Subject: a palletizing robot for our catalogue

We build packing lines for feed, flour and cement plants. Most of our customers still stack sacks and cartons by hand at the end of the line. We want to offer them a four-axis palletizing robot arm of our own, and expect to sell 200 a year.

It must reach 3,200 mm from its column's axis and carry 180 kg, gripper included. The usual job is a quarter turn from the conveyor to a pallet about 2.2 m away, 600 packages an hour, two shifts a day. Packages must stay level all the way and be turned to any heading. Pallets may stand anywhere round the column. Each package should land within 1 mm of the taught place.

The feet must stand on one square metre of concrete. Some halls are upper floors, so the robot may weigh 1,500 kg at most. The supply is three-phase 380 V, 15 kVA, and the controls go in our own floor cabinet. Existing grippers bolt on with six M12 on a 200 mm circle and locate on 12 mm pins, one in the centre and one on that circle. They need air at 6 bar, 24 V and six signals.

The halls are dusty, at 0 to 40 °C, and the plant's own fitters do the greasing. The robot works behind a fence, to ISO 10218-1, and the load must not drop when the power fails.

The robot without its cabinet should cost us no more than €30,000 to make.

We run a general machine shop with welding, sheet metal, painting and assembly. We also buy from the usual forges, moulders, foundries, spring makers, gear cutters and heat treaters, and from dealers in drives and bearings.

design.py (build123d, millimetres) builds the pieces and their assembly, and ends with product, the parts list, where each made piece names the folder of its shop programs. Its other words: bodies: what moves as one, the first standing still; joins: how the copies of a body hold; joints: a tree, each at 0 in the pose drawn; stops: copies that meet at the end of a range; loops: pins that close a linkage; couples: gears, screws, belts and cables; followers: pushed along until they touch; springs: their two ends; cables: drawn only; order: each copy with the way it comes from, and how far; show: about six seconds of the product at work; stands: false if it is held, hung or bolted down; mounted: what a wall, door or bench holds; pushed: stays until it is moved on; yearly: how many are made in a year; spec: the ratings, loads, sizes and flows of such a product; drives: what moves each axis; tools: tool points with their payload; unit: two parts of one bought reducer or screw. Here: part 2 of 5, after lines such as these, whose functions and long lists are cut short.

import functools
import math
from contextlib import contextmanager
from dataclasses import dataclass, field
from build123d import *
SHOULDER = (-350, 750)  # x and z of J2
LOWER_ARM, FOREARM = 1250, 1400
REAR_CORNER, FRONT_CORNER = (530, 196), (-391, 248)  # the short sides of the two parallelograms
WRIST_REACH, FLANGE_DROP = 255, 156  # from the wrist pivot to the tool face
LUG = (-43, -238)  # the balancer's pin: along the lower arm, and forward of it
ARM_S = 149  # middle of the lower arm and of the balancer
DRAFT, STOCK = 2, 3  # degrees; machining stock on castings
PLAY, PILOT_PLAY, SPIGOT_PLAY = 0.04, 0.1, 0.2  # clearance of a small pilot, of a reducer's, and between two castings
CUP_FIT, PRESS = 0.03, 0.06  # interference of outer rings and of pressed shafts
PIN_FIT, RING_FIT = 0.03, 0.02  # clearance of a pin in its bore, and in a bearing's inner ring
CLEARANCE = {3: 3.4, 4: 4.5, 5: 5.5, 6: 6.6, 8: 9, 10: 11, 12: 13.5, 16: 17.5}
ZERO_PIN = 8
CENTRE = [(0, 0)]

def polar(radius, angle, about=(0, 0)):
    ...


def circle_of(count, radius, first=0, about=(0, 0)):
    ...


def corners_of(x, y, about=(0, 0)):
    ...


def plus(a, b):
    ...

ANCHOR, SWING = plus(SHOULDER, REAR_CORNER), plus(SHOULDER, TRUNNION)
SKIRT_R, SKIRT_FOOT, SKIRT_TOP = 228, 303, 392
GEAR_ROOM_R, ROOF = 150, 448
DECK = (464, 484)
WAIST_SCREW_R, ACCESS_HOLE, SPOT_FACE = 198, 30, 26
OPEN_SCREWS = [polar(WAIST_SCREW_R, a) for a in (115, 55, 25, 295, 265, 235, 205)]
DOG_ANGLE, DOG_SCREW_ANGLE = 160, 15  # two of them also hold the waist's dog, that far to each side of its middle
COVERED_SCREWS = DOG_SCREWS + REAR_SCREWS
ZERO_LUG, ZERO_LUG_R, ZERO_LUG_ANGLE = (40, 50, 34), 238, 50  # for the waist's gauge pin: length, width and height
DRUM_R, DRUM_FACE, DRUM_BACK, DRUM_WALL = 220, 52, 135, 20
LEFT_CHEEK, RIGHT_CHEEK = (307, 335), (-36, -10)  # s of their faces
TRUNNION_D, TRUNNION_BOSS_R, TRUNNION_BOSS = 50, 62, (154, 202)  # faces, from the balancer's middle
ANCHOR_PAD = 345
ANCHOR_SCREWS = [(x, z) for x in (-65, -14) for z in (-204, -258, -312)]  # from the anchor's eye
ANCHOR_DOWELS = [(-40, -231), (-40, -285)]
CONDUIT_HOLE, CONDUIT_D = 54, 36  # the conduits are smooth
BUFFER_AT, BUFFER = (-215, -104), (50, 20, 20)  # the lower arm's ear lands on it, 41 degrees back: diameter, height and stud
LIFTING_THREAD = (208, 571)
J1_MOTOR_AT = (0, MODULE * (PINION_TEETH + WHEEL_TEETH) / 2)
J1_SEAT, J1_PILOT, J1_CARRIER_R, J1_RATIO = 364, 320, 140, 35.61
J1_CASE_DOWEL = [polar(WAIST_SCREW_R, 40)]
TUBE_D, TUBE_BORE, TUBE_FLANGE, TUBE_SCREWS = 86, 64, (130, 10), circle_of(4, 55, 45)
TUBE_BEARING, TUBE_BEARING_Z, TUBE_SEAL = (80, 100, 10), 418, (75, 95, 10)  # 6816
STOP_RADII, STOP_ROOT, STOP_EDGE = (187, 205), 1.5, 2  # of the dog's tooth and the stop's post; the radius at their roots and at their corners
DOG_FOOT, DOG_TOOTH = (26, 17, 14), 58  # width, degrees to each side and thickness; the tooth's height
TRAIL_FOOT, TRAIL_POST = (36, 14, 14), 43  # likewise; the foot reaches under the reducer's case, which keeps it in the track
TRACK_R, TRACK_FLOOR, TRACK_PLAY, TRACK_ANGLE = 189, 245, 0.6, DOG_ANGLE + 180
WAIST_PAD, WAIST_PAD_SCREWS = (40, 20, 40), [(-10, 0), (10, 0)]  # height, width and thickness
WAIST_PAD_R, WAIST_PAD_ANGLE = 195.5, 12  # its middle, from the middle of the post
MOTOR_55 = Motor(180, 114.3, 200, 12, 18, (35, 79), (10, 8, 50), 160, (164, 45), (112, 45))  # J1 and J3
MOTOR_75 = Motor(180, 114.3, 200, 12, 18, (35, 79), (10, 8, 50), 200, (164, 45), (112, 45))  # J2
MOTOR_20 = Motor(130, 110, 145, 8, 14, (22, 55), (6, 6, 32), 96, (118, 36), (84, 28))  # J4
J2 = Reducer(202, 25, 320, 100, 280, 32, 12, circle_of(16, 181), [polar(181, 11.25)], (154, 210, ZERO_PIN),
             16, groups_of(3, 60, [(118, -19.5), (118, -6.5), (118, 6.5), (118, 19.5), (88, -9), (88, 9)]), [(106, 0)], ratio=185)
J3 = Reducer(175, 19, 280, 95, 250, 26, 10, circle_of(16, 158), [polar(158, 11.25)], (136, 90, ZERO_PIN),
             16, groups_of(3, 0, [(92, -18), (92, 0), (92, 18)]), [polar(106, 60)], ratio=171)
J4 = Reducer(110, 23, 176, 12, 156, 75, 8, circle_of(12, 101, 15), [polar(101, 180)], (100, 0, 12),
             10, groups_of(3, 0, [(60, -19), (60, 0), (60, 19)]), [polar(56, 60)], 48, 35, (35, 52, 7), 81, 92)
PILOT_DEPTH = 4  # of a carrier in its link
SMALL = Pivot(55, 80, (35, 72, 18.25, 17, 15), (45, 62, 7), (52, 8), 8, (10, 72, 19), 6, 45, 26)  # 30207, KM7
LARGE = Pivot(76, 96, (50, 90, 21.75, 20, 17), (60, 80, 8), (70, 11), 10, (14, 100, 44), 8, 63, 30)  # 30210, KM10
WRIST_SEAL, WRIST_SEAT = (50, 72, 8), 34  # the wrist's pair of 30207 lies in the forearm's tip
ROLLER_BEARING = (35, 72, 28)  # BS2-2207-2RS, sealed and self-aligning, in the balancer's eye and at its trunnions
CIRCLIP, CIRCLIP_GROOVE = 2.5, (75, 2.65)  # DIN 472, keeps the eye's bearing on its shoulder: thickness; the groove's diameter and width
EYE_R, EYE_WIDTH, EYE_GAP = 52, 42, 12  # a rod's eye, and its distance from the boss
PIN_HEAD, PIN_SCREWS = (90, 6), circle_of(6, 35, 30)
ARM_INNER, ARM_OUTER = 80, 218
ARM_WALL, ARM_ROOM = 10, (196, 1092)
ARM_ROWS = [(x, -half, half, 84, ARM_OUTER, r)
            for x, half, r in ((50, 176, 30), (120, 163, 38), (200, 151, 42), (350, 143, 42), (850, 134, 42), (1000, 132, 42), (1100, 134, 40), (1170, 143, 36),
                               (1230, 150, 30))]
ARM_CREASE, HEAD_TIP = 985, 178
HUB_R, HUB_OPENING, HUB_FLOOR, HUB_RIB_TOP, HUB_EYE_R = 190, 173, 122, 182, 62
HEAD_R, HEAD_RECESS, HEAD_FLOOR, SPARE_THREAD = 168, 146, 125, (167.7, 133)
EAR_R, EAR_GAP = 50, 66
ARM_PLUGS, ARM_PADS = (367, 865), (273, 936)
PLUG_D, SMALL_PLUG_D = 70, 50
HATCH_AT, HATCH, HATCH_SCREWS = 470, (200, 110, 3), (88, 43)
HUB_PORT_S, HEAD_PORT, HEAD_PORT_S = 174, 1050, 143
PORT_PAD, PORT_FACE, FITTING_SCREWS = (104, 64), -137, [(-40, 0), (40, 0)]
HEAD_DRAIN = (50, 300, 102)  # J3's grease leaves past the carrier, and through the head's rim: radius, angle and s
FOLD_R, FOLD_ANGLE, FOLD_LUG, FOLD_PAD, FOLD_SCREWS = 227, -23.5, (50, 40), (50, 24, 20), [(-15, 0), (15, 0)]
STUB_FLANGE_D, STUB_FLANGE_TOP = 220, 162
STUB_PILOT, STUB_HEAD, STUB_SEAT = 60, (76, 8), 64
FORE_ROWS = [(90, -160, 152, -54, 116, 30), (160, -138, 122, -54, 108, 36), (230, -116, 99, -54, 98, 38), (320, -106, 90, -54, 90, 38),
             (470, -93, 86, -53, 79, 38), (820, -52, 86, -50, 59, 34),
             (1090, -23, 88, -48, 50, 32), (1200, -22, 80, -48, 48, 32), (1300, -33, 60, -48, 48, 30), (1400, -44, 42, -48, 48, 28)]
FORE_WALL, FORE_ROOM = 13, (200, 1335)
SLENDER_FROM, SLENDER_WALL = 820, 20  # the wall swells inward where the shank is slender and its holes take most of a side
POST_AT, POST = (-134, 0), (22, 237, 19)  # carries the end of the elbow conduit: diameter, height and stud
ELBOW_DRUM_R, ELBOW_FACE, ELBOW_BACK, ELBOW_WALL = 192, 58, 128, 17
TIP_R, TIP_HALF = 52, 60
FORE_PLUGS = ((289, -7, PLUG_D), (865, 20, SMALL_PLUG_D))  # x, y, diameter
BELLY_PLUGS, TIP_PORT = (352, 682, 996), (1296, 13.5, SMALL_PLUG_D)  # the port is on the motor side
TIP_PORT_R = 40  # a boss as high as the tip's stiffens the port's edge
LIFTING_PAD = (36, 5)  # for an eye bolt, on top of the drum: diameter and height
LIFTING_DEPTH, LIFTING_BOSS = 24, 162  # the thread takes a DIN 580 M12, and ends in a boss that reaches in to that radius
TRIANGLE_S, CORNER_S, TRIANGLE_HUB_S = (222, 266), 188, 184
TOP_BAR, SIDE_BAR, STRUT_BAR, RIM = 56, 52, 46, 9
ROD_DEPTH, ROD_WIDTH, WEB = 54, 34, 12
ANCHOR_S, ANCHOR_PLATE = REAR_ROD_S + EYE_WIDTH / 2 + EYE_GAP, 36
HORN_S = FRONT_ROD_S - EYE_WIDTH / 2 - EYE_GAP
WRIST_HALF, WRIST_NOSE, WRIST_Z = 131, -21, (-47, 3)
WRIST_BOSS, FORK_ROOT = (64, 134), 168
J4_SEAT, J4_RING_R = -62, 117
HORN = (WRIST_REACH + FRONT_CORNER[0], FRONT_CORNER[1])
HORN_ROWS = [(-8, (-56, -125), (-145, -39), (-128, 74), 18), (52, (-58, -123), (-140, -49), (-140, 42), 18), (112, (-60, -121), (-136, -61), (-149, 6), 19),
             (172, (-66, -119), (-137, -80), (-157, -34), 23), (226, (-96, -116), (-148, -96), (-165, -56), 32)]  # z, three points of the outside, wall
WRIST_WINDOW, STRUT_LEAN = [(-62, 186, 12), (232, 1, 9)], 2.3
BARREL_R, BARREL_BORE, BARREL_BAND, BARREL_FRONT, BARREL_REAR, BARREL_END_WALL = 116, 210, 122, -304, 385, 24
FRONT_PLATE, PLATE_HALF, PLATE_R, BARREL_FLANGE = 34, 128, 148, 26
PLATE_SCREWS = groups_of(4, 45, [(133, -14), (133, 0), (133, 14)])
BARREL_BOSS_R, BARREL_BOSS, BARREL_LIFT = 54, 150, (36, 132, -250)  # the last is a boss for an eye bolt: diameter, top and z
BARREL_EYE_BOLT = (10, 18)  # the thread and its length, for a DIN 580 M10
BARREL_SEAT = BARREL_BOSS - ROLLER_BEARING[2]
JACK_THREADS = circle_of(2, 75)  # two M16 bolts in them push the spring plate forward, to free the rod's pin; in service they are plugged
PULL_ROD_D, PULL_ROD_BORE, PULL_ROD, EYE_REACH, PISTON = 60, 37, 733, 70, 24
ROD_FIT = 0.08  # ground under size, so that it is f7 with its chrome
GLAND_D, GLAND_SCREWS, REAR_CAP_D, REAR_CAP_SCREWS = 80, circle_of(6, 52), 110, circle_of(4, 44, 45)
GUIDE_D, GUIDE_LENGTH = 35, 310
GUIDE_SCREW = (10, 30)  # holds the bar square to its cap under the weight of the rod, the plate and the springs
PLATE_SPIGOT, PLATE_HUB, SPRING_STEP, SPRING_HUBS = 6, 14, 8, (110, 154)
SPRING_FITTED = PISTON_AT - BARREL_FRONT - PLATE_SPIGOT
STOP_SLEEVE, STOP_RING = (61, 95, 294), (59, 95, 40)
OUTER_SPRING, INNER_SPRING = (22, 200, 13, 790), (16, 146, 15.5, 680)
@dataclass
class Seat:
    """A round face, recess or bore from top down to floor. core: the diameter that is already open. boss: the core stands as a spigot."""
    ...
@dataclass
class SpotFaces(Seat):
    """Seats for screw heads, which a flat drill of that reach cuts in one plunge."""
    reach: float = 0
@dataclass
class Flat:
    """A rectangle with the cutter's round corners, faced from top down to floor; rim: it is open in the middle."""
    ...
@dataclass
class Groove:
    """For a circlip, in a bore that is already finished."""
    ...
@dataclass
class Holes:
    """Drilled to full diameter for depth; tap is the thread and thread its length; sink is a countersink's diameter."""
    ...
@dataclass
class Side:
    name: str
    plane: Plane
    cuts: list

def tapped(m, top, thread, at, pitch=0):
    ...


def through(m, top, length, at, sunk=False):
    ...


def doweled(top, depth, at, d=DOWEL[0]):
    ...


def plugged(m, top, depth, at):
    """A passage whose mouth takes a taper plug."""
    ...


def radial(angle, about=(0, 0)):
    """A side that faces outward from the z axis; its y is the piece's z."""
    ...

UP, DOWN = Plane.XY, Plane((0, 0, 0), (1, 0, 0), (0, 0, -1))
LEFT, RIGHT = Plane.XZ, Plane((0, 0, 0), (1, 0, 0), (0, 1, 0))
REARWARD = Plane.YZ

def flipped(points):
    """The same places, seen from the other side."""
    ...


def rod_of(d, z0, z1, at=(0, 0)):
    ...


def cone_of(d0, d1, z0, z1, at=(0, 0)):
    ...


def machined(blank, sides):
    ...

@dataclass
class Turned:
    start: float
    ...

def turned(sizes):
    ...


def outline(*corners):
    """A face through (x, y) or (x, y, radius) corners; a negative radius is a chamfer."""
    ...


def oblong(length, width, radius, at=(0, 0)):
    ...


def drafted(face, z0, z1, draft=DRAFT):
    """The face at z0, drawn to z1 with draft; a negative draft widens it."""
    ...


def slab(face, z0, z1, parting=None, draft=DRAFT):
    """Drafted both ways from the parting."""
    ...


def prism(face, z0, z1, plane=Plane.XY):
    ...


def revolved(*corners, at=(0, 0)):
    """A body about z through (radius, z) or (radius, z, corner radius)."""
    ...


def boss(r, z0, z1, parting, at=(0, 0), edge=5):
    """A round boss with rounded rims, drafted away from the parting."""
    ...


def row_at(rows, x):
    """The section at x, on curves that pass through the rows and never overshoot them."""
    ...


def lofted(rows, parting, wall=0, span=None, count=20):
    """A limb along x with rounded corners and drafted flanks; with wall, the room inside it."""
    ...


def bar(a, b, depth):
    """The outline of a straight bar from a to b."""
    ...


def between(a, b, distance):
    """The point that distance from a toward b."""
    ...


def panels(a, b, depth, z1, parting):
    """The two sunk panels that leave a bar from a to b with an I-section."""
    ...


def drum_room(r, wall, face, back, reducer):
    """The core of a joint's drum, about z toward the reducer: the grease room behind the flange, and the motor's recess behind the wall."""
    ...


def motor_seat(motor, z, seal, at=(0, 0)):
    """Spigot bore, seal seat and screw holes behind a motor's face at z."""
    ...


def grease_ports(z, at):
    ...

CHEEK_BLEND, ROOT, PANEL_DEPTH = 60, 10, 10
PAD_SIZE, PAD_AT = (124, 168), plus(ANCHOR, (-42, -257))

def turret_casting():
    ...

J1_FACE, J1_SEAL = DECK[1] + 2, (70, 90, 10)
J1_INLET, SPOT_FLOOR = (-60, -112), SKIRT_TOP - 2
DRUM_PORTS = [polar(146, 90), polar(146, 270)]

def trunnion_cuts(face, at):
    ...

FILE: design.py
TURRET_SIDES = [
    Side("underside", DOWN, [Seat(2 * SKIRT_R + 6, -SKIRT_FOOT, STOCK - SKIRT_FOOT, core=426),
                             Seat(68, -SKIRT_FOOT, STOCK - SKIRT_FOOT, flipped([polar(ZERO_LUG_R, ZERO_LUG_ANGLE)]), note="foot of the zero lug"),
                             Seat(426, -J1_SEAT, STOCK - J1_SEAT, core=J1_PILOT - 2 * STOCK, note="seat of the J1 reducer"),
                             Seat(J1_PILOT, -J1_SEAT - 14, -J1_SEAT, core=J1_PILOT - 2 * STOCK, lead=1, note="pilot bore"),
                             Seat(132, -ROOF, STOCK - ROOF, core=TUBE_BORE - 2 * STOCK, note="boss for the tube's seal"),
                             Seat(TUBE_SEAL[1], -ROOF - TUBE_SEAL[2], -ROOF, core=TUBE_BORE - 2 * STOCK, lead=1, note="seal seat"),
                             Seat(TUBE_SEAL[0] + 6, -ROOF - 22, -ROOF - TUBE_SEAL[2], core=TUBE_BORE - 2 * STOCK, note="room for the tube's end"),
                             Seat(TUBE_BORE, -DECK[1] - 1, -ROOF - 22, core=TUBE_BORE - 2 * STOCK, note="hole for the harness grommet"),
                             through(16, -J1_SEAT, SKIRT_TOP - J1_SEAT, flipped(OPEN_SCREWS)),
                             tapped(16, -J1_SEAT, SKIRT_TOP - J1_SEAT + 4, flipped(COVERED_SCREWS)), doweled(-J1_SEAT, 17, flipped(J1_CASE_DOWEL)),
                             doweled(-SKIRT_FOOT, ZERO_LUG[2] + 2, flipped([polar(ZERO_LUG_R, ZERO_LUG_ANGLE)]), ZERO_PIN)]),
    Side("deck", UP, [Flat((MOTOR_55.square + 2, MOTOR_55.square + 2), J1_FACE, J1_FACE + STOCK, [J1_MOTOR_AT], note="J1 motor pad"),
                      *motor_seat(MOTOR_55, J1_FACE, J1_SEAL, J1_MOTOR_AT),
                      SpotFaces(SPOT_FACE, SPOT_FLOOR, SKIRT_TOP + ROOT, OPEN_SCREWS, reach=150),
                      *grease_ports(DECK[1], [J1_INLET]), tapped(10, DECK[1], BUFFER[2] + 3, [BUFFER_AT])]),
    Side("arm side", LEFT, [Seat(2 * DRUM_R + 4, DRUM_FACE, DRUM_FACE + STOCK, [SHOULDER], core=J2.pilot - 2 * STOCK, note="seat of the J2 reducer"),
                            Seat(J2.pilot, DRUM_FACE - 20, DRUM_FACE, [SHOULDER], core=J2.pilot - 2 * STOCK, lead=1, note="pilot bore"),
                            tapped(12, DRUM_FACE, 26, [plus(SHOULDER, spot) for spot in J2.case_holes]),
                            doweled(DRUM_FACE, 17, [plus(SHOULDER, *J2.case_dowel)]),
                            Flat(plus(PAD_SIZE, (4, 4)), ANCHOR_PAD, ANCHOR_PAD + STOCK, [PAD_AT], note="anchor pad"),
                            tapped(16, ANCHOR_PAD, 28, [plus(ANCHOR, spot) for spot in ANCHOR_SCREWS]),
                            tapped(16, LEFT_CHEEK[1] - PANEL_DEPTH, 22, [LIFTING_THREAD]),
                            doweled(ANCHOR_PAD, 17, [plus(ANCHOR, spot) for spot in ANCHOR_DOWELS]), *trunnion_cuts(ARM_S + TRUNNION_BOSS[1], SWING)]),
    Side("motor side", RIGHT, [Seat(316, J2.motor_face - DRUM_FACE, J2.motor_face - DRUM_FACE + STOCK, flipped([SHOULDER]), core=J2.hub, note="J2 motor face"),
                               *motor_seat(MOTOR_75, J2.motor_face - DRUM_FACE, J2.seal, flipped([SHOULDER])[0]),
                               *grease_ports(J2.motor_face - DRUM_FACE, flipped([plus(SHOULDER, spot) for spot in DRUM_PORTS])),
                               *trunnion_cuts(TRUNNION_BOSS[1] - ARM_S, flipped([SWING])[0])])]


def make_turret():
    return machined(turret_casting(), TURRET_SIDES)


# ---- The waist's dog and trailing stop: each stands on z = 0, curved about the waist's axis, with its middle on +x

def stop_foot(radius, width, sweep):
    with BuildSketch() as foot:
        SlotArc(CenterArc((0, 0), radius, -sweep, 2 * sweep), width)
    return foot.face()


def stop_upright(angle):
    """A piece of a ring, whose flanks lie flat on pads that have their middles at that angle to each side."""
    apex = (WAIST_PAD[2] / 2 / math.sin(math.radians(angle)), 0)
    with BuildSketch() as upright:
        Circle(STOP_RADII[1])
        Circle(STOP_RADII[0], mode=Mode.SUBTRACT)
        Polygon(apex, polar(STOP_RADII[1], -angle, apex), polar(STOP_RADII[1], angle, apex), align=None, mode=Mode.INTERSECT)
        fillet(upright.vertices().filter_by(lambda corner: abs(corner.Y) > 1), STOP_EDGE)
    return upright.face()


def stop_blank(foot, thickness, upright, height):
    with BuildPart() as blank:
        extrude(foot, amount=thickness, dir=(0, 0, 1))
        extrude(upright, amount=thickness + height, dir=(0, 0, 1))
        fillet(blank.faces().filter_by(Plane.XY).sort_by(Axis.Z)[1].inner_wires()[0].edges(), STOP_ROOT)
    return blank.part


DOG_FORM = (stop_foot(WAIST_SCREW_R, *DOG_FOOT[:2]), DOG_FOOT[2], stop_upright(DOG_SCREW_ANGLE), DOG_TOOTH)
DOG_HOLES, DOG_DOWEL = [polar(WAIST_SCREW_R, way * DOG_SCREW_ANGLE) for way in (-1, 1)], [(WAIST_SCREW_R, 0)]
DOG_SIDES = [Side("foot", DOWN, [through(16, 0, DOG_FOOT[2], DOG_HOLES), doweled(0, 17, DOG_DOWEL)])]


def make_waist_dog():
    return machined(stop_blank(*DOG_FORM), DOG_SIDES)


def pad_seat(way):
    """On one flank of the post, with x upward."""
    angle = way * WAIST_PAD_ANGLE
    middle = polar(WAIST_PAD[2] / 2, angle - way * 90, polar(WAIST_PAD_R, angle))
    return Plane((*middle, TRAIL_FOOT[2] + TRAIL_POST - WAIST_PAD[0] / 2), (0, 0, 1), (*polar(1, angle + way * 90), 0))


TRAIL_FORM = (stop_foot(TRACK_R, *TRAIL_FOOT[:2]), TRAIL_FOOT[2], stop_upright(WAIST_PAD_ANGLE), TRAIL_POST)
TRAIL_SIDES = [Side("flank", pad_seat(way), [tapped(6, 0, 14, WAIST_PAD_SCREWS)]) for way in (-1, 1)]


def make_trailing_stop():
    return machined(stop_blank(*TRAIL_FORM), TRAIL_SIDES)


def bearing_seat(pivot, face, at, depth):
    return Seat(pivot.bore, face - depth, face, at, core=pivot.shoulder, lead=1, note="bearing seat")


def pivot_screws(pivot, face, at, m=6):
    return tapped(m, face, 2.5 * m, [plus(centre, spot) for centre in at for spot in pivot.holes])


def pivot_end(pivot, face, at, m=6):
    """One face of a pivot's boss, with its bearing's seat and the screw circle of its cover or cap."""
    return [Seat(2 * pivot.boss_r + 2, face, face + STOCK, at, core=pivot.shoulder), bearing_seat(pivot, face, at, pivot.seat),
            pivot_screws(pivot, face, at, m)]


# Outlines of the anchor, from its eye
ANCHOR_OUTLINE = [(-96, -338, 12), (20, -338, 12), (22, -158, 40), (50, -92, 40), (46, -10), (-40, -10), (-42, -72, 30), (-96, -146, 30)]
ANCHOR_NECK = [(-91, -172, 6), (16, -172, 6), (45, -92, 40), (42, -12), (-36, -12), (-38, -74, 30), (-91, -146, 20)]
ANCHOR_PANEL = [(-72, -158, 6), (4, -158, 6), (30, -92, 20), (28, -62, 6), (-22, -62, 6), (-24, -80, 20)]
ANCHOR_PARTING = ANCHOR_PAD + ANCHOR_PLATE / 2


@functools.cache
def rod_anchor_skin():
    face, top = ANCHOR_PAD + ANCHOR_PLATE, ANCHOR_S + SMALL.boss
    with BuildPart() as skin:
        add(slab(outline(*ANCHOR_OUTLINE), ANCHOR_PAD - STOCK, face + 1, ANCHOR_PARTING))
        add(drafted(outline(*ANCHOR_NECK), face, top - 12))
        add(boss(SMALL.boss_r, ANCHOR_S - STOCK, top + STOCK, ANCHOR_PARTING, edge=2))
        add(drafted(outline(*ANCHOR_PANEL), top - 11, ANCHOR_PARTING + 10), mode=Mode.SUBTRACT)
    return skin.part


@functools.cache
def rod_anchor_casting():
    return rod_anchor_skin() - rod_of(SMALL.shoulder, ANCHOR_S - 10, ANCHOR_S + 100)


ANCHOR_SIDES = [
    Side("inner side", DOWN, [Flat((128, 190), -ANCHOR_PAD, STOCK - ANCHOR_PAD, [(-38, 247)], note="bolting face"), *pivot_end(SMALL, -ANCHOR_S, CENTRE),
                              doweled(-ANCHOR_PAD, 17, flipped(ANCHOR_DOWELS))]),
    Side("outer side", UP, [*pivot_end(SMALL, ANCHOR_S + SMALL.boss, CENTRE),
                            Seat(28, ANCHOR_PAD + ANCHOR_PLATE - 6, ANCHOR_PAD + ANCHOR_PLATE + 1, ANCHOR_SCREWS, note="spot faces"),
                            through(16, ANCHOR_PAD + ANCHOR_PLATE - 6, ANCHOR_PLATE - 6, ANCHOR_SCREWS)])]


def make_rod_anchor():
    return machined(rod_anchor_casting(), ANCHOR_SIDES)


# ---- Lower arm

HEAD_AT = (LOWER_ARM, 0)
EAR_FACE, ARM_FLANK = ARM_OUTER, ARM_ROWS[0][3]
FOLD_X, FOLD_S = LOWER_ARM - FOLD_R, ARM_FLANK - 2 - FOLD_PAD[1] / 2  # the middle of the pad


@functools.cache
def lower_arm_skin():
    ear = outline((70, -160), (*polar(EAR_R * 1.42, -40, LUG), EAR_R - 2), (*polar(EAR_R * 1.42, -138, LUG), EAR_R - 2), (-134, -116))
    with BuildPart() as skin:
        add(lofted(ARM_ROWS, ARM_S))
        add(boss(HEAD_R, ARM_INNER - STOCK, ARM_OUTER + 2, ARM_S, HEAD_AT))
        end = LOWER_ARM + HEAD_R + 5
        add(prism(outline((ARM_CREASE - 40, ARM_OUTER + 3.7), (end, HEAD_TIP), (end, ARM_OUTER + 10), (ARM_CREASE - 40, ARM_OUTER + 10)), -200, 200, Plane.XZ),
            mode=Mode.SUBTRACT)
        add(boss(HUB_R, ARM_INNER - STOCK, ARM_OUTER + 2, ARM_S))
        add(drafted(ear, ARM_S - EAR_GAP / 2, ARM_INNER + 2))
        add(drafted(ear, ARM_S + EAR_GAP / 2, EAR_FACE - 3))
        add(cone_of(2 * EAR_R - 11, 2 * EAR_R - 12, EAR_FACE - 6, EAR_FACE + STOCK, LUG))
        add([drafted(oblong(36, 66, 17, (x, 0)), ARM_OUTER - 2, ARM_OUTER + 9) for x in ARM_PADS])
        add(drafted(oblong(FOLD_LUG[0], FOLD_LUG[1] + STOCK, 4, (FOLD_X, (STOCK - FOLD_LUG[1]) / 2 - FOLD_PAD[2])), ARM_FLANK + 1, FOLD_S - FOLD_PAD[1] / 2 - 1))
        add(drafted(oblong(*PORT_PAD, 20, (HEAD_PORT, HEAD_PORT_S)), -PORT_FACE, -PORT_FACE - 12, -10).moved(LEFT.location))
        # the open hub with its six ribs, and the recess in the head
        add(revolved((0, HUB_FLOOR + 1), (HUB_OPENING - 4, HUB_FLOOR + 1, 8), (HUB_OPENING, ARM_OUTER + 3), (0, ARM_OUTER + 3)), mode=Mode.SUBTRACT)
        add(revolved((HUB_EYE_R - 15, HUB_FLOOR), (HUB_EYE_R + 1, HUB_FLOOR), (HUB_EYE_R - 1, HUB_RIB_TOP + 2, 4), (HUB_EYE_R - 13, HUB_RIB_TOP + 2, 4)))
        rib = prism(outline((-8, HUB_FLOOR), (8, HUB_FLOOR), (5.5, HUB_RIB_TOP, 4), (-5.5, HUB_RIB_TOP, 4)), HUB_EYE_R - 7, HUB_OPENING + 4, Plane.YZ)
        add([rib.rotate(Axis.Z, 30 + 60 * k) for k in range(6)])
        add(revolved((0, HEAD_FLOOR + STOCK), (HEAD_RECESS, HEAD_FLOOR + STOCK, 5), (HEAD_RECESS + 3, ARM_OUTER), (0, ARM_OUTER), at=HEAD_AT),
            mode=Mode.SUBTRACT)
        add([cone_of(128, 124, ARM_INNER - STOCK - 1, ARM_INNER + 12, at) for at in ((0, 0), HEAD_AT)], mode=Mode.SUBTRACT)
    return skin.part


@functools.cache
def lower_arm_core():
    """The room in the shank, with the holes that carry its core and its cables."""
    rows = [(*row[:4], row[4] - max(row[0] - ARM_CREASE + 60, 0) * 0.1, row[5]) for row in ARM_ROWS]
    with BuildPart() as core:
        add(lofted(rows, ARM_S, ARM_WALL, ARM_ROOM))
        add(rod_of(PLUG_D, ARM_S, ARM_OUTER + 1, (ARM_PLUGS[0], 0)))
        add(rod_of(PLUG_D, ARM_INNER, ARM_OUTER + 1, (ARM_PLUGS[1], 0)))
        add(prism(oblong(HATCH[0] - 50, HATCH[1] - 44, 20, (HATCH_AT, 0)), ARM_INNER, ARM_S))
        add(rod_of(CONDUIT_HOLE, HUB_OPENING - 12, ARM_ROOM[0] + 20, (0, HUB_PORT_S)).moved(Plane.YZ.location))
        add(rod_of(CONDUIT_HOLE, 90, 150, (HEAD_PORT, HEAD_PORT_S)).moved(Plane.XZ.location))
    return core.part


@functools.cache
def lower_arm_casting():
    return lower_arm_skin() - lower_arm_core()


def carrier_seat(reducer, r, at):
    return [Seat(2 * r + 2, -ARM_INNER, STOCK - ARM_INNER, [at], core=124),
            Seat(reducer.carrier, -ARM_INNER - PILOT_DEPTH, -ARM_INNER, [at], core=124, lead=1, note="seat of the carrier"),
            doweled(-ARM_INNER - PILOT_DEPTH, 17, flipped([plus(at, spot) for spot in reducer.dowel]))]


HEAD_SCREWS = [plus(HEAD_AT, spot) for spot in J3.out_holes]
HATCH_HOLES = corners_of(*HATCH_SCREWS, (HATCH_AT, 0))
LUG_SCREWS = circle_of(6, 32, 30)
LOWER_ARM_SIDES = [
    Side("inner side", DOWN, [*carrier_seat(J2, HUB_R, (0, 0)), *carrier_seat(J3, HEAD_R, HEAD_AT), tapped(5, -ARM_FLANK, ARM_WALL + 2, HATCH_HOLES),
                              Flat((FOLD_LUG[0] + 30, 2 * FOLD_PAD[2]), 2 - ARM_FLANK, FOLD_PAD[1] / 2 + 1 - FOLD_S, [(FOLD_X, 0)], note="flank of the stop lug"),
                              doweled(-ARM_INNER, HEAD_FLOOR + STOCK + 2 - ARM_INNER,
                                      flipped([polar(J2.zero[0], J2.zero[1] - 90), polar(J3.zero[0], J3.zero[1] + 90, HEAD_AT)]), ZERO_PIN),
                              Holes(10, -ARM_INNER - 12, 12, flipped([polar(*HEAD_DRAIN[:2], HEAD_AT)]))]),
    Side("outer side", UP, [Seat(26, HUB_FLOOR, HUB_FLOOR + 1, J2.out_holes, note="spot faces"),
                            through(16, HUB_FLOOR, HUB_FLOOR - ARM_INNER - PILOT_DEPTH, J2.out_holes),
                            plugged(16, HUB_FLOOR + 1, HUB_FLOOR - ARM_INNER - 10, CENTRE),  # J2's grease leaves here
                            Seat(STUB_FLANGE_D + 8, HEAD_FLOOR, HEAD_FLOOR + STOCK, [HEAD_AT]),
                            Seat(STUB_PILOT, HEAD_FLOOR - 6, HEAD_FLOOR, [HEAD_AT], lead=1, note="pilot for the stub shaft"),
                            through(16, HEAD_FLOOR, HEAD_FLOOR - ARM_INNER - PILOT_DEPTH, HEAD_SCREWS),
                            Seat(2 * EAR_R - 4, EAR_FACE, EAR_FACE + STOCK, [LUG]),
                            Seat(ROLLER_BEARING[0], ARM_INNER + 1, EAR_FACE, [LUG], lead=1, note="bore through both ears"),
                            tapped(6, EAR_FACE, 16, [plus(LUG, spot) for spot in LUG_SCREWS]),
                            tapped(6, ARM_OUTER + 9, 12, [(x, y) for x in ARM_PADS for y in (-16, 16)])]),
    Side("front", RIGHT, [tapped(8, SPARE_THREAD[0], 16, [(LOWER_ARM, -SPARE_THREAD[1])]),
                          tapped(6, -FOLD_PAD[2], 15, [plus((FOLD_X, -FOLD_S), spot) for spot in FOLD_SCREWS])]),
    Side("back", LEFT, [tapped(6, -PORT_FACE, 18, [plus((HEAD_PORT, HEAD_PORT_S), spot) for spot in FITTING_SCREWS])]),
    Side("drain", radial(HEAD_DRAIN[1], HEAD_AT), [plugged(16, HEAD_R - 1, HEAD_R + 7 - HEAD_DRAIN[0], [(0, HEAD_DRAIN[2])])])]


def make_lower_arm():
    return machined(lower_arm_casting(), LOWER_ARM_SIDES)


def make_arm_hatch():
    with BuildPart() as hatch:
        with BuildSketch():
            RectangleRounded(*HATCH[:2], 10)
            with Locations(*corners_of(*HATCH_SCREWS)):
                Circle(CLEARANCE[5] / 2, mode=Mode.SUBTRACT)
        extrude(amount=HATCH[2])
    return hatch.part


# ---- Forearm

TIP_AT = (FOREARM, 0)


@functools.cache
def forearm_skin():
    with BuildPart() as skin:
        add(lofted(FORE_ROWS, 0, count=28))
        add(boss(ELBOW_DRUM_R, -ELBOW_FACE - STOCK, ELBOW_BACK, 0, edge=8))
        add(boss(TIP_R, -TIP_HALF - STOCK, TIP_HALF + STOCK, 0, TIP_AT, 3))
        add(boss(TIP_PORT_R, 0, TIP_HALF, 0, TIP_PORT[:2], 3))
        add(drafted(oblong(*FOLD_LUG, 4, (FOLD_R, FOLD_LUG[1] / 2)), -ELBOW_FACE + 20, 3 - ARM_FLANK).rotate(Axis.Z, FOLD_ANGLE))
        add(cone_of(LIFTING_PAD[0] + 8, LIFTING_PAD[0], ELBOW_DRUM_R - 8, ELBOW_DRUM_R + LIFTING_PAD[1]).moved(RIGHT.location))
        add(drum_room(ELBOW_DRUM_R, ELBOW_WALL + 2, ELBOW_FACE, ELBOW_BACK, J3)[1].moved(DOWN.location), mode=Mode.SUBTRACT)
    return skin.part


def forearm_wall(x, side):
    """The outer surface at x: 0 below, 1 above, 2 the rod side, 3 the motor side."""
    return row_at(FORE_ROWS, x)[side]

@functools.cache
def forearm_cores():
    rows = [(x, *[v + way * (SLENDER_WALL - FORE_WALL) * (x >= SLENDER_FROM) for v, way in zip(row, (1, -1, 1, -1, -1))]) for x, *row in FORE_ROWS]
    with BuildPart() as core:
        add(lofted(rows, 0, FORE_WALL, FORE_ROOM, 24))
        for x, y, d in FORE_PLUGS:
            add(rod_of(d, forearm_wall(x, 2) - 4, forearm_wall(x, 3) + 8, (x, y)))
        for x in BELLY_PLUGS:
            add(rod_of(SMALL_PLUG_D, -forearm_wall(x, 0) - 30, -forearm_wall(x, 0) + 8, (x, 0)).moved(Plane.XZ.location))
        add(rod_of(TIP_PORT[2], 0, TIP_HALF + 8, TIP_PORT[:2]))
    thread_boss = cone_of(LIFTING_PAD[0] - 10, LIFTING_PAD[0], LIFTING_BOSS, ELBOW_DRUM_R).moved(RIGHT.location)
    return [core.part, drum_room(ELBOW_DRUM_R, ELBOW_WALL + 2, ELBOW_FACE, ELBOW_BACK, J3)[0].moved(DOWN.location) - thread_boss,
            rod_of(SMALL.shoulder, -TIP_HALF - 5, TIP_HALF + 5, TIP_AT)]


@functools.cache
def forearm_casting():
    return forearm_skin() - forearm_cores()


ELBOW_PORTS = [polar(134, 90), polar(134, 270)]
TIP_CUTS = [Seat(2 * TIP_R + 2, TIP_HALF, TIP_HALF + STOCK, [TIP_AT], core=SMALL.shoulder), bearing_seat(SMALL, TIP_HALF, [TIP_AT], WRIST_SEAT)]
FOREARM_SIDES = [
    Side("motor side", UP, [Seat(296, J3.motor_face - ELBOW_FACE, J3.motor_face - ELBOW_FACE + STOCK, core=J3.hub, note="J3 motor face"),
                            *motor_seat(MOTOR_55, J3.motor_face - ELBOW_FACE, J3.seal),
                            *grease_ports(J3.motor_face - ELBOW_FACE, ELBOW_PORTS), tapped(12, J3.motor_face - ELBOW_FACE, POST[2] + 2, [POST_AT]), *TIP_CUTS]),
    Side("reducer side", DOWN, [Seat(2 * ELBOW_DRUM_R, ELBOW_FACE, ELBOW_FACE + STOCK, core=J3.pilot - 2 * STOCK, note="seat of the J3 reducer"),
                                Seat(J3.pilot, ELBOW_FACE - 20, ELBOW_FACE, core=J3.pilot - 2 * STOCK, lead=1, note="pilot bore"),
                                tapped(10, ELBOW_FACE, 26, J3.case_holes), doweled(ELBOW_FACE, 17, J3.case_dowel), *TIP_CUTS]),
    Side("top", RIGHT, [tapped(12, ELBOW_DRUM_R + LIFTING_PAD[1], LIFTING_DEPTH, CENTRE)])]


def make_forearm():
    return machined(forearm_casting(), FOREARM_SIDES)


# ---- Triangle and levelling rods

TRIANGLE_PARTING = sum(TRIANGLE_S) / 2
STRUT_TOP = between(FRONT_CORNER, REAR_CORNER, 404)


@functools.cache
def triangle_skin():
    hub = (0, 0)
    bars = [(FRONT_CORNER, REAR_CORNER, TOP_BAR), (hub, FRONT_CORNER, SIDE_BAR), (hub, REAR_CORNER, SIDE_BAR), (hub, STRUT_TOP, STRUT_BAR)]
    with BuildSketch() as frame:
        add([outline(*bar(*each)) for each in bars])
        with Locations(hub):
            Circle(LARGE.boss_r - 6)
        fillet([v for wire in frame.face().inner_wires() for v in wire.vertices()], 11)
    with BuildPart() as skin:
        add(slab(outline(*[polar(depth * 0.55, a, at)
                           for at, depth, a in ((FRONT_CORNER, TOP_BAR, 96), (FRONT_CORNER, SIDE_BAR, 226), (hub, SIDE_BAR, 254), (hub, SIDE_BAR, 276),
                                                (REAR_CORNER, SIDE_BAR, 306), (REAR_CORNER, TOP_BAR, 72))]), *TRIANGLE_S))
        for window in frame.face().inner_wires():
            opening = Face(window) if Face(window).normal_at().Z > 0 else -Face(window)
            add([drafted(opening, z, TRIANGLE_PARTING) for z in (TRIANGLE_S[0] - 1, TRIANGLE_S[1] + 1)], mode=Mode.SUBTRACT)
        for (a, b, depth), (near, far) in zip(bars, ((70, 70), (92, 118), (92, 150), (92, 38))):
            add(panels(between(a, b, near), between(b, a, far), depth, TRIANGLE_S[1], TRIANGLE_PARTING), mode=Mode.SUBTRACT)
        add(boss(LARGE.boss_r, TRIANGLE_HUB_S - STOCK, TRIANGLE_HUB_S + LARGE.boss + STOCK, TRIANGLE_PARTING, edge=2))
        add([boss(SMALL.boss_r + 1, CORNER_S - STOCK, CORNER_S + SMALL.boss + STOCK, TRIANGLE_PARTING, at, 2) for at in (FRONT_CORNER, REAR_CORNER)])
    return skin.part


@functools.cache
def triangle_casting():
    return triangle_skin() - [rod_of(pivot.shoulder, 170, 290, at)
                              for pivot, at in ((LARGE, (0, 0)), (SMALL, FRONT_CORNER), (SMALL, REAR_CORNER))]


TRIANGLE_SIDES = [Side("inner side", DOWN, [*pivot_end(LARGE, -TRIANGLE_HUB_S, CENTRE), *pivot_end(SMALL, -CORNER_S, flipped([FRONT_CORNER, REAR_CORNER]))]),
                  Side("outer side", UP, [*pivot_end(LARGE, TRIANGLE_HUB_S + LARGE.boss, CENTRE, LARGE.screw),
                                          *pivot_end(SMALL, CORNER_S + SMALL.boss, [FRONT_CORNER, REAR_CORNER])])]


def make_triangle():
    return machined(triangle_casting(), TRIANGLE_SIDES)


@functools.cache
def rod_skin(length):
    ends, half, neck = [(0, 0), (length, 0)], ROD_DEPTH / 2, 120
    flank = [(16, EYE_R - 6), (neck - 40, half + 2, 200), (length / 2, half), (length - neck + 40, half + 2, 200), (length - 16, EYE_R - 6)]
    with BuildPart() as skin:
        add(slab(outline(*flank, *[(x, -y, *r) for x, y, *r in flank[::-1]]), -ROD_WIDTH / 2, ROD_WIDTH / 2))
        stops = [EYE_R + 2, length / 3, 2 * length / 3, length - EYE_R - 2]
        for x0, x1 in zip(stops, stops[1:]):
            add(panels((x0 + 7, 0), (x1 - 7, 0), ROD_DEPTH + 2, ROD_WIDTH / 2, 0), mode=Mode.SUBTRACT)
        add([boss(EYE_R, -EYE_WIDTH / 2 - STOCK, EYE_WIDTH / 2 + STOCK, 0, at, 3) for at in ends])
    return skin.part


@functools.cache
def rod_casting(length):
    return rod_skin(length) - [rod_of(SMALL.seal[0] - 2 * STOCK, -30, 30, (x, 0)) for x in (0, length)]


def rod_sides(length):
    """One pin comes from each side, so each face has one screw circle."""
    ends, face, cored = [(0, 0), (length, 0)], EYE_WIDTH / 2, SMALL.seal[0] - 2 * STOCK
    faces = Seat(2 * EYE_R + 2, face, face + STOCK, ends, core=cored)
    return [Side("inner side", DOWN, [faces, tapped(6, face, 16, PIN_SCREWS)]),
            Side("outer side", UP, [faces, Seat(SMALL.seal[0], -face - 0.5, face, ends, core=cored, lead=1, note="both eyes"),
                                    tapped(6, face, 16, [plus(ends[1], spot) for spot in PIN_SCREWS])])]


def make_front_rod():
    return machined(rod_casting(FOREARM), rod_sides(FOREARM))


def make_rear_rod():
    return machined(rod_casting(LOWER_ARM), rod_sides(LOWER_ARM))


# ---- Wrist

PIVOT_AT = (WRIST_REACH, 0)
J4_FACE, J4_PAD = J4_SEAT + J4.motor_face, 126


def crescent(z, near, middle, far, wall):
    """A level section of the curved wall that carries the horn."""
    outer = [Vector(*point, z) for point in (near, middle, far)]
    centre = Edge.make_three_point_arc(*outer).arc_center
    inner = [point + (centre - point).normalized() * wall for point in outer]
    return Wire([Edge.make_three_point_arc(*outer), Edge.make_line(outer[2], inner[2]), Edge.make_three_point_arc(*inner[::-1]),
                 Edge.make_line(inner[0], outer[0])])


STRUT_PLACE, STRUT = Pos(0, 3 - WRIST_HALF) * Rot(90 - STRUT_LEAN, 0, 0), 30
WRIST_POCKET = [(WRIST_NOSE - WRIST_HALF + 20, -108, 106), (FORK_ROOT - 18, -108, 16), (FORK_ROOT - 18, 108, 16), (WRIST_NOSE - WRIST_HALF + 20, 108, 106)]
EAR_PARTING = WRIST_BOSS[0] + 42


def wrist_rooms():
    """J4's grease room, and the bores of the horn and of the two ears."""
    cored = WRIST_SEAL[0] - 2 * STOCK
    return [revolved((0, J4_SEAT - 5), (J4.pilot / 2 - STOCK, J4_SEAT - 5), (J4.pilot / 2 - STOCK - 1, J4_FACE - 24, 5), (J4.hub / 2, J4_FACE - 24),
                     (J4.hub / 2, WRIST_Z[1]), (0, WRIST_Z[1])),
            rod_of(SMALL.shoulder, HORN_S - SMALL.boss - 5, HORN_S + 5, HORN).moved(LEFT.location),
            rod_of(cored, -WRIST_BOSS[1] - 5, WRIST_BOSS[1] + 5, PIVOT_AT).moved(LEFT.location)]


@functools.cache
def wrist_skin():
    z0, z1 = WRIST_Z
    nose, inner = WRIST_NOSE - WRIST_HALF, WRIST_BOSS[0] + 22
    plan = outline((nose, -WRIST_HALF, WRIST_HALF - 1), (WRIST_REACH, -WRIST_HALF), (WRIST_REACH, -inner), (FORK_ROOT, -inner, 24), (FORK_ROOT, inner, 24),
                   (WRIST_REACH, inner), (WRIST_REACH, WRIST_HALF), (nose, WRIST_HALF, WRIST_HALF - 1))
    strut = slab(outline(plus(HORN, (4, -24)), (-92, 160), (-62, 130), *WRIST_WINDOW, (170, 1), (170, -14), (WRIST_REACH, -14), plus(PIVOT_AT, (0, 38)),
                         plus(HORN, (30, 20))), -STRUT, 0)
    pocket = drafted(outline(*WRIST_POCKET), z1 + 1, J4_FACE - 4)
    with BuildPart() as skin:
        add(drafted(plan, z1, z0))
        fillet([e for e in skin.edges().group_by(Axis.Z)[0] if abs(e.center().Y) > inner + 30 or e.center().X < 0], 6)
        add(strut.fillet(5, strut.edges().group_by(Axis.Z)[0] + strut.edges().group_by(Axis.Z)[-1]).moved(STRUT_PLACE))
        add(pocket.fillet(4, pocket.edges().group_by(Axis.Z)[0]), mode=Mode.SUBTRACT)
        add(drafted(oblong(J4_PAD, J4_PAD, 8), J4_FACE - 6, J4_FACE + STOCK))
        add(Solid.make_loft([crescent(*row) for row in HORN_ROWS]))
        add(cone_of(2 * J4_RING_R, 2 * J4_RING_R + 2, J4_SEAT - STOCK, z0 + 2))
        add(boss(SMALL.boss_r, HORN_S - SMALL.boss - STOCK, HORN_S + STOCK, HORN_S - 30, HORN, 2).moved(LEFT.location))
        add([boss(SMALL.boss_r, WRIST_BOSS[0], WRIST_BOSS[1] + STOCK, EAR_PARTING, PIVOT_AT, 3).moved(side.location) for side in (LEFT, RIGHT)])
        add(drafted(oblong(26, 60, 12, (FORK_ROOT - 34, -36)), z0 - 1, z1), mode=Mode.SUBTRACT)  # the gripper's hose passes here
    return skin.part


@functools.cache
def wrist_casting():
    return wrist_skin() - wrist_rooms()


# The grease inlet; the air fitting and the gripper's socket; the screw of the clip that holds their leads
WRIST_INLET, WRIST_AIR, WRIST_SOCKET, CLIP_SCREW = (76, 0), (132, 48), (132, 14), (108, 120)
EAR_CUTS = [Seat(2 * SMALL.boss_r + 2, WRIST_BOSS[1], WRIST_BOSS[1] + STOCK, [PIVOT_AT], core=WRIST_SEAL[0] - 2 * STOCK),
            Seat(WRIST_SEAL[0], WRIST_BOSS[0] - 1, WRIST_BOSS[1], [PIVOT_AT], core=WRIST_SEAL[0] - 2 * STOCK, lead=1, note="bore for the pin"),
            pivot_screws(SMALL, WRIST_BOSS[1], [PIVOT_AT])]
WRIST_SIDES = [
    Side("underside", DOWN, [Seat(2 * J4_RING_R + 4, -J4_SEAT, STOCK - J4_SEAT, core=J4.pilot - 2 * STOCK, note="seat of the J4 reducer"),
                             Seat(J4.pilot, -J4_SEAT - 14, -J4_SEAT, core=J4.pilot - 2 * STOCK, lead=1, note="pilot bore"),
                             tapped(8, -J4_SEAT, 22, J4.case_holes), doweled(-J4_SEAT, 17, J4.case_dowel)]),
    Side("top", UP, [Flat((J4_PAD + 6, J4_PAD + 6), J4_FACE, J4_FACE + STOCK, note="J4 motor pad"), *motor_seat(MOTOR_20, J4_FACE, J4.seal),
                     *grease_ports(J4_FACE - 4, [WRIST_INLET]), tapped(6, WRIST_Z[1], 14, [CLIP_SCREW]),
                     tapped(16, J4_FACE - 4, 32, [WRIST_AIR, WRIST_SOCKET], 1.5)]),
    Side("far side", RIGHT, [*pivot_end(SMALL, SMALL.boss - HORN_S, flipped([HORN])), *EAR_CUTS,
                             Seat(SMALL.bore, WRIST_BOSS[1] - 8, WRIST_BOSS[1], [PIVOT_AT], core=WRIST_SEAL[0], lead=1, note="recess for the nut and cap")]),
    Side("rod side", LEFT, [*pivot_end(SMALL, HORN_S, [HORN]), *EAR_CUTS])]


def make_wrist():
    return machined(wrist_casting(), WRIST_SIDES)


# ---- Balancer: the barrel has z along its axis, rearward from the trunnions, which lie along y

def cut_corner_plate():
    with BuildSketch() as plate:
        Circle(PLATE_R)
        Rectangle(2 * PLATE_HALF, 2 * PLATE_HALF, mode=Mode.INTERSECT)
    return plate.face()


@functools.cache
def barrel_skin():
    band = BARREL_FRONT + 110
    with BuildPart() as skin:
        add(revolved((0, BARREL_FRONT), (BARREL_BAND, BARREL_FRONT), (BARREL_BAND, band, 10), (BARREL_R, band + 8, 10), (BARREL_R, BARREL_REAR, 16),
                     (0, BARREL_REAR)))
        add(prism(cut_corner_plate(), BARREL_FRONT - STOCK, BARREL_FRONT + BARREL_FLANGE))
        add(boss(BARREL_BOSS_R, -BARREL_BOSS - STOCK, BARREL_BOSS + STOCK, 0, edge=2).moved(LEFT.location))
        add(cone_of(BARREL_LIFT[0] + 6, BARREL_LIFT[0], BARREL_R - 2, BARREL_LIFT[1], (0, BARREL_LIFT[2])).moved(REARWARD.location))
    return skin.part


def barrel_cores():
    r, end = BARREL_BORE / 2, BARREL_REAR - BARREL_END_WALL
    room = revolved((0, BARREL_FRONT - 5), (r - STOCK, BARREL_FRONT - 5), (r - STOCK, BARREL_FRONT + 7), (r + 1, BARREL_FRONT + 14), (r + 1, end, 5), (27, end),
                    (27, BARREL_REAR + 1), (0, BARREL_REAR + 1))
    return [room, *[cone_of(60, 64, BARREL_SEAT - 4, BARREL_BOSS + 5).moved(side.location) for side in (LEFT, RIGHT)]]


@functools.cache
def barrel_casting():
    return barrel_skin() - barrel_cores()


NIPPLE_Y = BARREL_BOSS - ROLLER_BEARING[2] / 2  # over the outer ring's grease groove
NIPPLE_X = round(BARREL_BOSS_R - NIPPLE_Y * math.tan(math.radians(DRAFT - 0.5)), 1)
BARREL_SIDES = [
    Side("front", DOWN, [Seat(2 * PLATE_R + 4, -BARREL_FRONT, STOCK - BARREL_FRONT, core=BARREL_BORE - 2 * STOCK),
                         Seat(BARREL_BORE, -BARREL_FRONT - 14, -BARREL_FRONT, core=BARREL_BORE - 2 * STOCK, lead=1, note="pilot for the plate"),
                         tapped(12, -BARREL_FRONT, BARREL_FLANGE + 4, PLATE_SCREWS)]),
    Side("rear", UP, [Seat(REAR_CAP_D + 1, BARREL_REAR - 8, BARREL_REAR, core=54, note="recess for the cap"),
                      Seat(60, BARREL_REAR - BARREL_END_WALL - 1, BARREL_REAR - 8, core=54, lead=1, note="pilot bore"),
                      tapped(6, BARREL_REAR - 8, 18, REAR_CAP_SCREWS), tapped(16, BARREL_REAR, BARREL_END_WALL + 3, JACK_THREADS, 1.5)]),
    Side("top", REARWARD, [tapped(BARREL_EYE_BOLT[0], BARREL_LIFT[1], BARREL_EYE_BOLT[1], [(0, BARREL_LIFT[2])]),
                           Holes(5, NIPPLE_X, 17, [(-NIPPLE_Y, 0), (NIPPLE_Y, 0)], 6, 8, 1)]),
    *[Side(name, side, [Seat(112, BARREL_BOSS, BARREL_BOSS + STOCK, core=62),
                        Seat(ROLLER_BEARING[1] - CUP_FIT, BARREL_SEAT, BARREL_BOSS, core=60, lead=1, note="trunnion bearing seat")])
      for name, side in (("left trunnion", LEFT), ("right trunnion", RIGHT))]]


def make_barrel():
    return machined(barrel_casting(), BARREL_SIDES)


@functools.cache
def front_plate_casting():
    with BuildPart() as casting:
        add(drafted(cut_corner_plate(), -PLATE_SPIGOT - STOCK, FRONT_PLATE))
        add(cone_of(128, 126, FRONT_PLATE - 1, FRONT_PLATE + 2 + STOCK))
        add(cone_of(SPRING_HUBS[0] + 4, SPRING_HUBS[0] + 6, -PLATE_SPIGOT - PLATE_HUB, -PLATE_SPIGOT))
        add(rod_of(GLAND_D - 2 * STOCK, -30, 50), mode=Mode.SUBTRACT)
    return casting.part


GLAND_FACE, GLAND_SPIGOT = FRONT_PLATE + 2, 36
FRONT_PLATE_SIDES = [
    Side("spring side", DOWN, [Seat(2 * PLATE_R + 4, PLATE_SPIGOT, PLATE_SPIGOT + PLATE_HUB + 1, core=SPRING_HUBS[0], boss=True, note="spring seat and its hub"),
                               Seat(2 * PLATE_R + 4, 0, PLATE_SPIGOT, core=BARREL_BORE - SPIGOT_PLAY, boss=True, note="face and spigot")]),
    Side("front", UP, [Seat(132, GLAND_FACE, GLAND_FACE + STOCK, core=GLAND_D - 2 * STOCK),
                       Seat(GLAND_D, GLAND_FACE - GLAND_SPIGOT - 1, GLAND_FACE, core=GLAND_D - 2 * STOCK, lead=1, note="bore for the gland"),
                       Seat(20, FRONT_PLATE - 12, FRONT_PLATE, PLATE_SCREWS, note="counterbores"),
                       through(12, FRONT_PLATE - 12, FRONT_PLATE - 12, PLATE_SCREWS), tapped(8, GLAND_FACE, 18, GLAND_SCREWS)])]


def make_front_plate():
    return machined(front_plate_casting(), FRONT_PLATE_SIDES)



def cover_sizes(p):
    return Turned(-p.cover, [(2 * p.boss_r - 2, 0), (p.bore - PLAY, p.spigot)], [(p.seal[0] + 6, 3 - p.cover), (p.seal[1], p.spigot)],
                  sides=[Side("screw holes", DOWN, [through(6, p.cover, p.cover, p.holes, sunk=True)])])


def cap_sizes(p):
    flange, dome, height = p.cap
    return Turned(-p.spigot, [(p.bore - PLAY, 0), (2 * p.boss_r - 2, flange, 1), (dome, height, 2.5)], [(p.shoulder, height - 7), (0, height)],
                  sides=[Side("screw holes", UP, [through(p.screw, flange, flange, p.holes), tapped(6, height, 9.5, CENTRE)])])


def journal_and_thread(p, nut):
    """The last two steps of a pin whose lock nut begins at that z."""
    return [(p.bearing[0] - RING_FIT, nut - 3), (p.bearing[0], nut + p.nut[1] + 2, 1)]


def nut_end(p, nut):
    """The relief and the thread for that nut."""
    return dict(grooves=[(p.bearing[0] - 2.4, nut - 4.5, nut - 0.5)], threads=[(True, p.bearing[0], 1.5, nut - 0.5, nut + p.nut[1] + 2)])


def greased_head(screw_holes, end, d, outlet, nipple=6):
    """A pin's head, and its grease way from the nipple at that end to an outlet behind the seal."""
    return [Side("head", DOWN, [screw_holes, Holes(nipple - 1, end, end + outlet + 3, CENTRE, nipple, 10, 1)]),
            Side("grease outlet", LEFT, [Holes(3, d / 2, d / 2, [(0, outlet)])])]


PIN_FACE, PIN_NUT, STUB_NUT = -EYE_GAP - EYE_WIDTH, SMALL.boss - SMALL.inset, TRIANGLE_HUB_S + LARGE.boss - LARGE.inset
SEAL_COVER, PIVOT_CAP, HUB_COVER, HUB_CAP = cover_sizes(SMALL), cap_sizes(SMALL), cover_sizes(LARGE), cap_sizes(LARGE)
ROD_PIN = Turned(PIN_FACE - PIN_HEAD[1], [(PIN_HEAD[0], PIN_FACE), (SMALL.seal[0] - PIN_FIT, SMALL.inset, 1, 2), *journal_and_thread(SMALL, PIN_NUT)],
                 sides=greased_head(through(6, PIN_HEAD[1] - PIN_FACE, PIN_HEAD[1], PIN_SCREWS, sunk=True), PIN_HEAD[1] - PIN_FACE, SMALL.seal[0], 3.5),
                 **nut_end(SMALL, PIN_NUT))
STUB_SHAFT = Turned(HEAD_FLOOR - 5, [(STUB_PILOT - PLAY, HEAD_FLOOR), (STUB_HEAD[0], HEAD_FLOOR + STUB_HEAD[1]), (STUB_SEAT + PRESS, STUB_FLANGE_TOP),
                                     (LARGE.seal[0], TRIANGLE_HUB_S + LARGE.inset, 1, 2), *journal_and_thread(LARGE, STUB_NUT)], **nut_end(LARGE, STUB_NUT))
STUB_FLANGE = Turned(HEAD_FLOOR, [(STUB_FLANGE_D, STUB_FLANGE_TOP, 1.5)], [(STUB_HEAD[0] + 0.5, HEAD_FLOOR + STUB_HEAD[1]), (STUB_SEAT, STUB_FLANGE_TOP)],
                     sides=[Side("screw holes", UP, [through(16, STUB_FLANGE_TOP, STUB_FLANGE_TOP - HEAD_FLOOR, J3.out_holes)])])
# The wrist's pin is screwed to the near ear. Its sleeve slides in the far one, so that the nut sets the bearings and doesn't pinch the fork.
WRIST_RING, WRIST_NUT = TIP_HALF - WRIST_SEAT + SMALL.bearing[2], WRIST_BOSS[1] - 6  # the inner rings' backs, and the sleeve's end
WRIST_FLANGE, WRIST_END = WRIST_BOSS[1] + SMALL.cap[0], WRIST_BOSS[1] + SMALL.cap[2]
WRIST_PIN = Turned(-WRIST_END, [(SMALL.cap[1], -WRIST_FLANGE, 2.5), (2 * SMALL.boss_r - 2, -WRIST_BOSS[1], 1), (WRIST_SEAL[0] - PIN_FIT, -WRIST_RING, 1, 2),
                                *journal_and_thread(SMALL, WRIST_NUT)],
                   sides=greased_head(through(6, WRIST_FLANGE, SMALL.cap[0], SMALL.holes), WRIST_END, WRIST_SEAL[0], -WRIST_RING - 4, 10),
                   **nut_end(SMALL, WRIST_NUT))
WRIST_SLEEVE = Turned(WRIST_RING, [(WRIST_SEAL[0] - PIN_FIT, WRIST_NUT, 1, 2)], [(SMALL.bearing[0], WRIST_NUT)])
# The balancer's pins slide in their bearings, and leave the barrel 0.5 of float to each side.
FLANGED_HEAD, JOURNAL = 8, ROLLER_BEARING[0] - RING_FIT
TRUNNION_PIN = Turned(BARREL_SEAT, [(JOURNAL, BARREL_BOSS + 0.5, 1), (TRUNNION_D - PIN_FIT, TRUNNION_BOSS[1], 1), (PIN_HEAD[0], TRUNNION_BOSS[1] + FLANGED_HEAD)],
                      sides=[Side("screw holes", UP, [through(6, TRUNNION_BOSS[1] + FLANGED_HEAD, FLANGED_HEAD, PIN_SCREWS)])])
LUG_PIN_SIZES = Turned(ARM_INNER + 4, [(JOURNAL, EAR_FACE, 1.5), (80, EAR_FACE + FLANGED_HEAD)],
                       sides=[Side("screw holes", UP, [through(6, EAR_FACE + FLANGED_HEAD, FLANGED_HEAD, LUG_SCREWS)])])


def make_seal_cover():
    return turned(SEAL_COVER)


def make_pivot_cap():
    return turned(PIVOT_CAP)


def make_hub_cover():
    return turned(HUB_COVER)


def make_hub_cap():
    return turned(HUB_CAP)


def make_rod_pin():
    return turned(ROD_PIN)


def make_stub_shaft():
    return turned(STUB_SHAFT)


def make_stub_flange():
    return turned(STUB_FLANGE)


def make_wrist_pin():
    return turned(WRIST_PIN)


def make_wrist_sleeve():
    return turned(WRIST_SLEEVE)


def make_trunnion_pin():
    return turned(TRUNNION_PIN)


def make_lug_pin():
    return turned(LUG_PIN_SIZES)



PISTON_HUB, EYE_THREAD, EYE_HEAD = 38, 48, (92, 44)
EYE_LOCK, PLATE_LOCK = 14, -23  # set screws keep the springs' twist from undoing the rod's two threads
ROD_BUSH, GUIDE_BUSH, WIPER = (60, 65, 40), (35, 39, 30), (60, 70, 7)
PISTON_THREAD = PULL_ROD - PISTON - PISTON_HUB
GLAND = Turned(-GLAND_SPIGOT, [(GLAND_D - PLAY, 0), (124, 14, 1)],
               [(ROD_BUSH[1], ROD_BUSH[2] - GLAND_SPIGOT), (PULL_ROD_D + 1, 14 - WIPER[2], 0.3), (WIPER[1], 14)],
               sides=[Side("screw holes", UP, [through(8, 14, 14, GLAND_SCREWS)])])
PULL_ROD_SIZES = Turned(0, [(PULL_ROD_D - ROD_FIT, PISTON_THREAD), (56, PULL_ROD, 1.5)],
                        [(42, EYE_THREAD + 2, 0), (39.8, EYE_THREAD + 12, 0), (PULL_ROD_BORE, PULL_ROD - GUIDE_BUSH[2], 0), (GUIDE_BUSH[1], PULL_ROD)],
                        [(53, PISTON_THREAD, PISTON_THREAD + 5)], [(False, 42, 2, 0, EYE_THREAD + 2), (True, 56, 2, PISTON_THREAD + 5, PULL_ROD)],
                        [Side("set screw, and the vent for the room round the guide bar", LEFT,
                              [tapped(8, PULL_ROD_D / 2, 12, [(0, EYE_LOCK)]), Holes(5, PULL_ROD_D / 2, 14, [(0, PISTON_THREAD - 15)])])])
SPRING_PLATE = Turned(-PISTON_HUB, [(SPRING_HUBS[0], -SPRING_STEP, 2), (SPRING_HUBS[1], 0, 2), (OUTER_SPRING[1], PISTON, 1)], [(56, PISTON, 0)],
                      threads=[(False, 56, 2, -PISTON_HUB, PISTON)],
                      sides=[Side("set screw", LEFT, [tapped(8, SPRING_HUBS[0] / 2, 30, [(0, PLATE_LOCK)])])])
EYE_FLAT = Flat((EYE_HEAD[0] + 6, EYE_HEAD[0]), EYE_HEAD[1] / 2, EYE_HEAD[0] / 2, note="flat")
EYE_NIPPLE, EYE_SHOULDER = Plane((0, 0, 0), (0, 1, 0), (1, 0, 1)), (EYE_HEAD[0] + PULL_ROD_D) / 2 / math.sqrt(2)  # on the chamfer behind the head
ROD_EYE = Turned(-EYE_HEAD[0] / 2, [(EYE_HEAD[0], EYE_HEAD[0] / 2, 27), (PULL_ROD_D, EYE_REACH), (42, EYE_REACH + EYE_THREAD, 1.5)],
                 grooves=[(39, EYE_REACH, EYE_REACH + 5)], threads=[(True, 42, 2, EYE_REACH + 5, EYE_REACH + EYE_THREAD)],
                 sides=[Side("first flat", RIGHT.rotated((0, 90, 0)), [EYE_FLAT, Seat(ROLLER_BEARING[1] - 10, 0, EYE_HEAD[1] / 2, note="shoulder")]),
                        Side("second flat and bore", LEFT.rotated((0, 90, 0)),
                             [EYE_FLAT, Seat(ROLLER_BEARING[1] - CUP_FIT, -ROLLER_BEARING[2] / 2, EYE_HEAD[1] / 2, lead=1, note="bearing seat"),
                              Groove(CIRCLIP_GROOVE[0], ROLLER_BEARING[2] / 2, ROLLER_BEARING[2] / 2 + CIRCLIP_GROOVE[1])]),
                        Side("grease way", EYE_NIPPLE, [Holes(5, EYE_SHOULDER, 20, CENTRE, 6, 8, 1)])])
REAR_CAP = Turned(-16, [(60 - PLAY, 0), (REAR_CAP_D, 8)], [(GUIDE_D + 0.03, -2), (0, 8)],
                  sides=[Side("screw holes", UP, [through(6, 8, 10, REAR_CAP_SCREWS, sunk=True), through(GUIDE_SCREW[0], 8, 10, CENTRE, sunk=True)])])
GUIDE_BAR = Turned(-GUIDE_LENGTH, [(GUIDE_D, 0, 1.5)], sides=[Side("end", UP, [tapped(GUIDE_SCREW[0], 0, 24, CENTRE)])])


def make_rod_gland():
    return turned(GLAND)


def make_pull_rod():
    return turned(PULL_ROD_SIZES)


def make_spring_plate():
    return turned(SPRING_PLATE)


def make_rod_eye():
    return turned(ROD_EYE)


def make_rear_cap():
    return turned(REAR_CAP)


def make_guide_bar():
    return turned(GUIDE_BAR)


def tube_of(bore, outside, length):
    with BuildPart() as tube:
        with BuildSketch():
            Circle(outside / 2)
            Circle(bore / 2, mode=Mode.SUBTRACT)
        extrude(amount=length)
    return tube.part


def make_stop_sleeve():
    return tube_of(*STOP_SLEEVE)


def make_outer_spring():
    return tube_of(OUTER_SPRING[1] - 2 * OUTER_SPRING[0], OUTER_SPRING[1], SPRING_FITTED)


def make_inner_spring():
    return tube_of(INNER_SPRING[1] - 2 * INNER_SPRING[0], INNER_SPRING[1], SPRING_FITTED - SPRING_STEP)
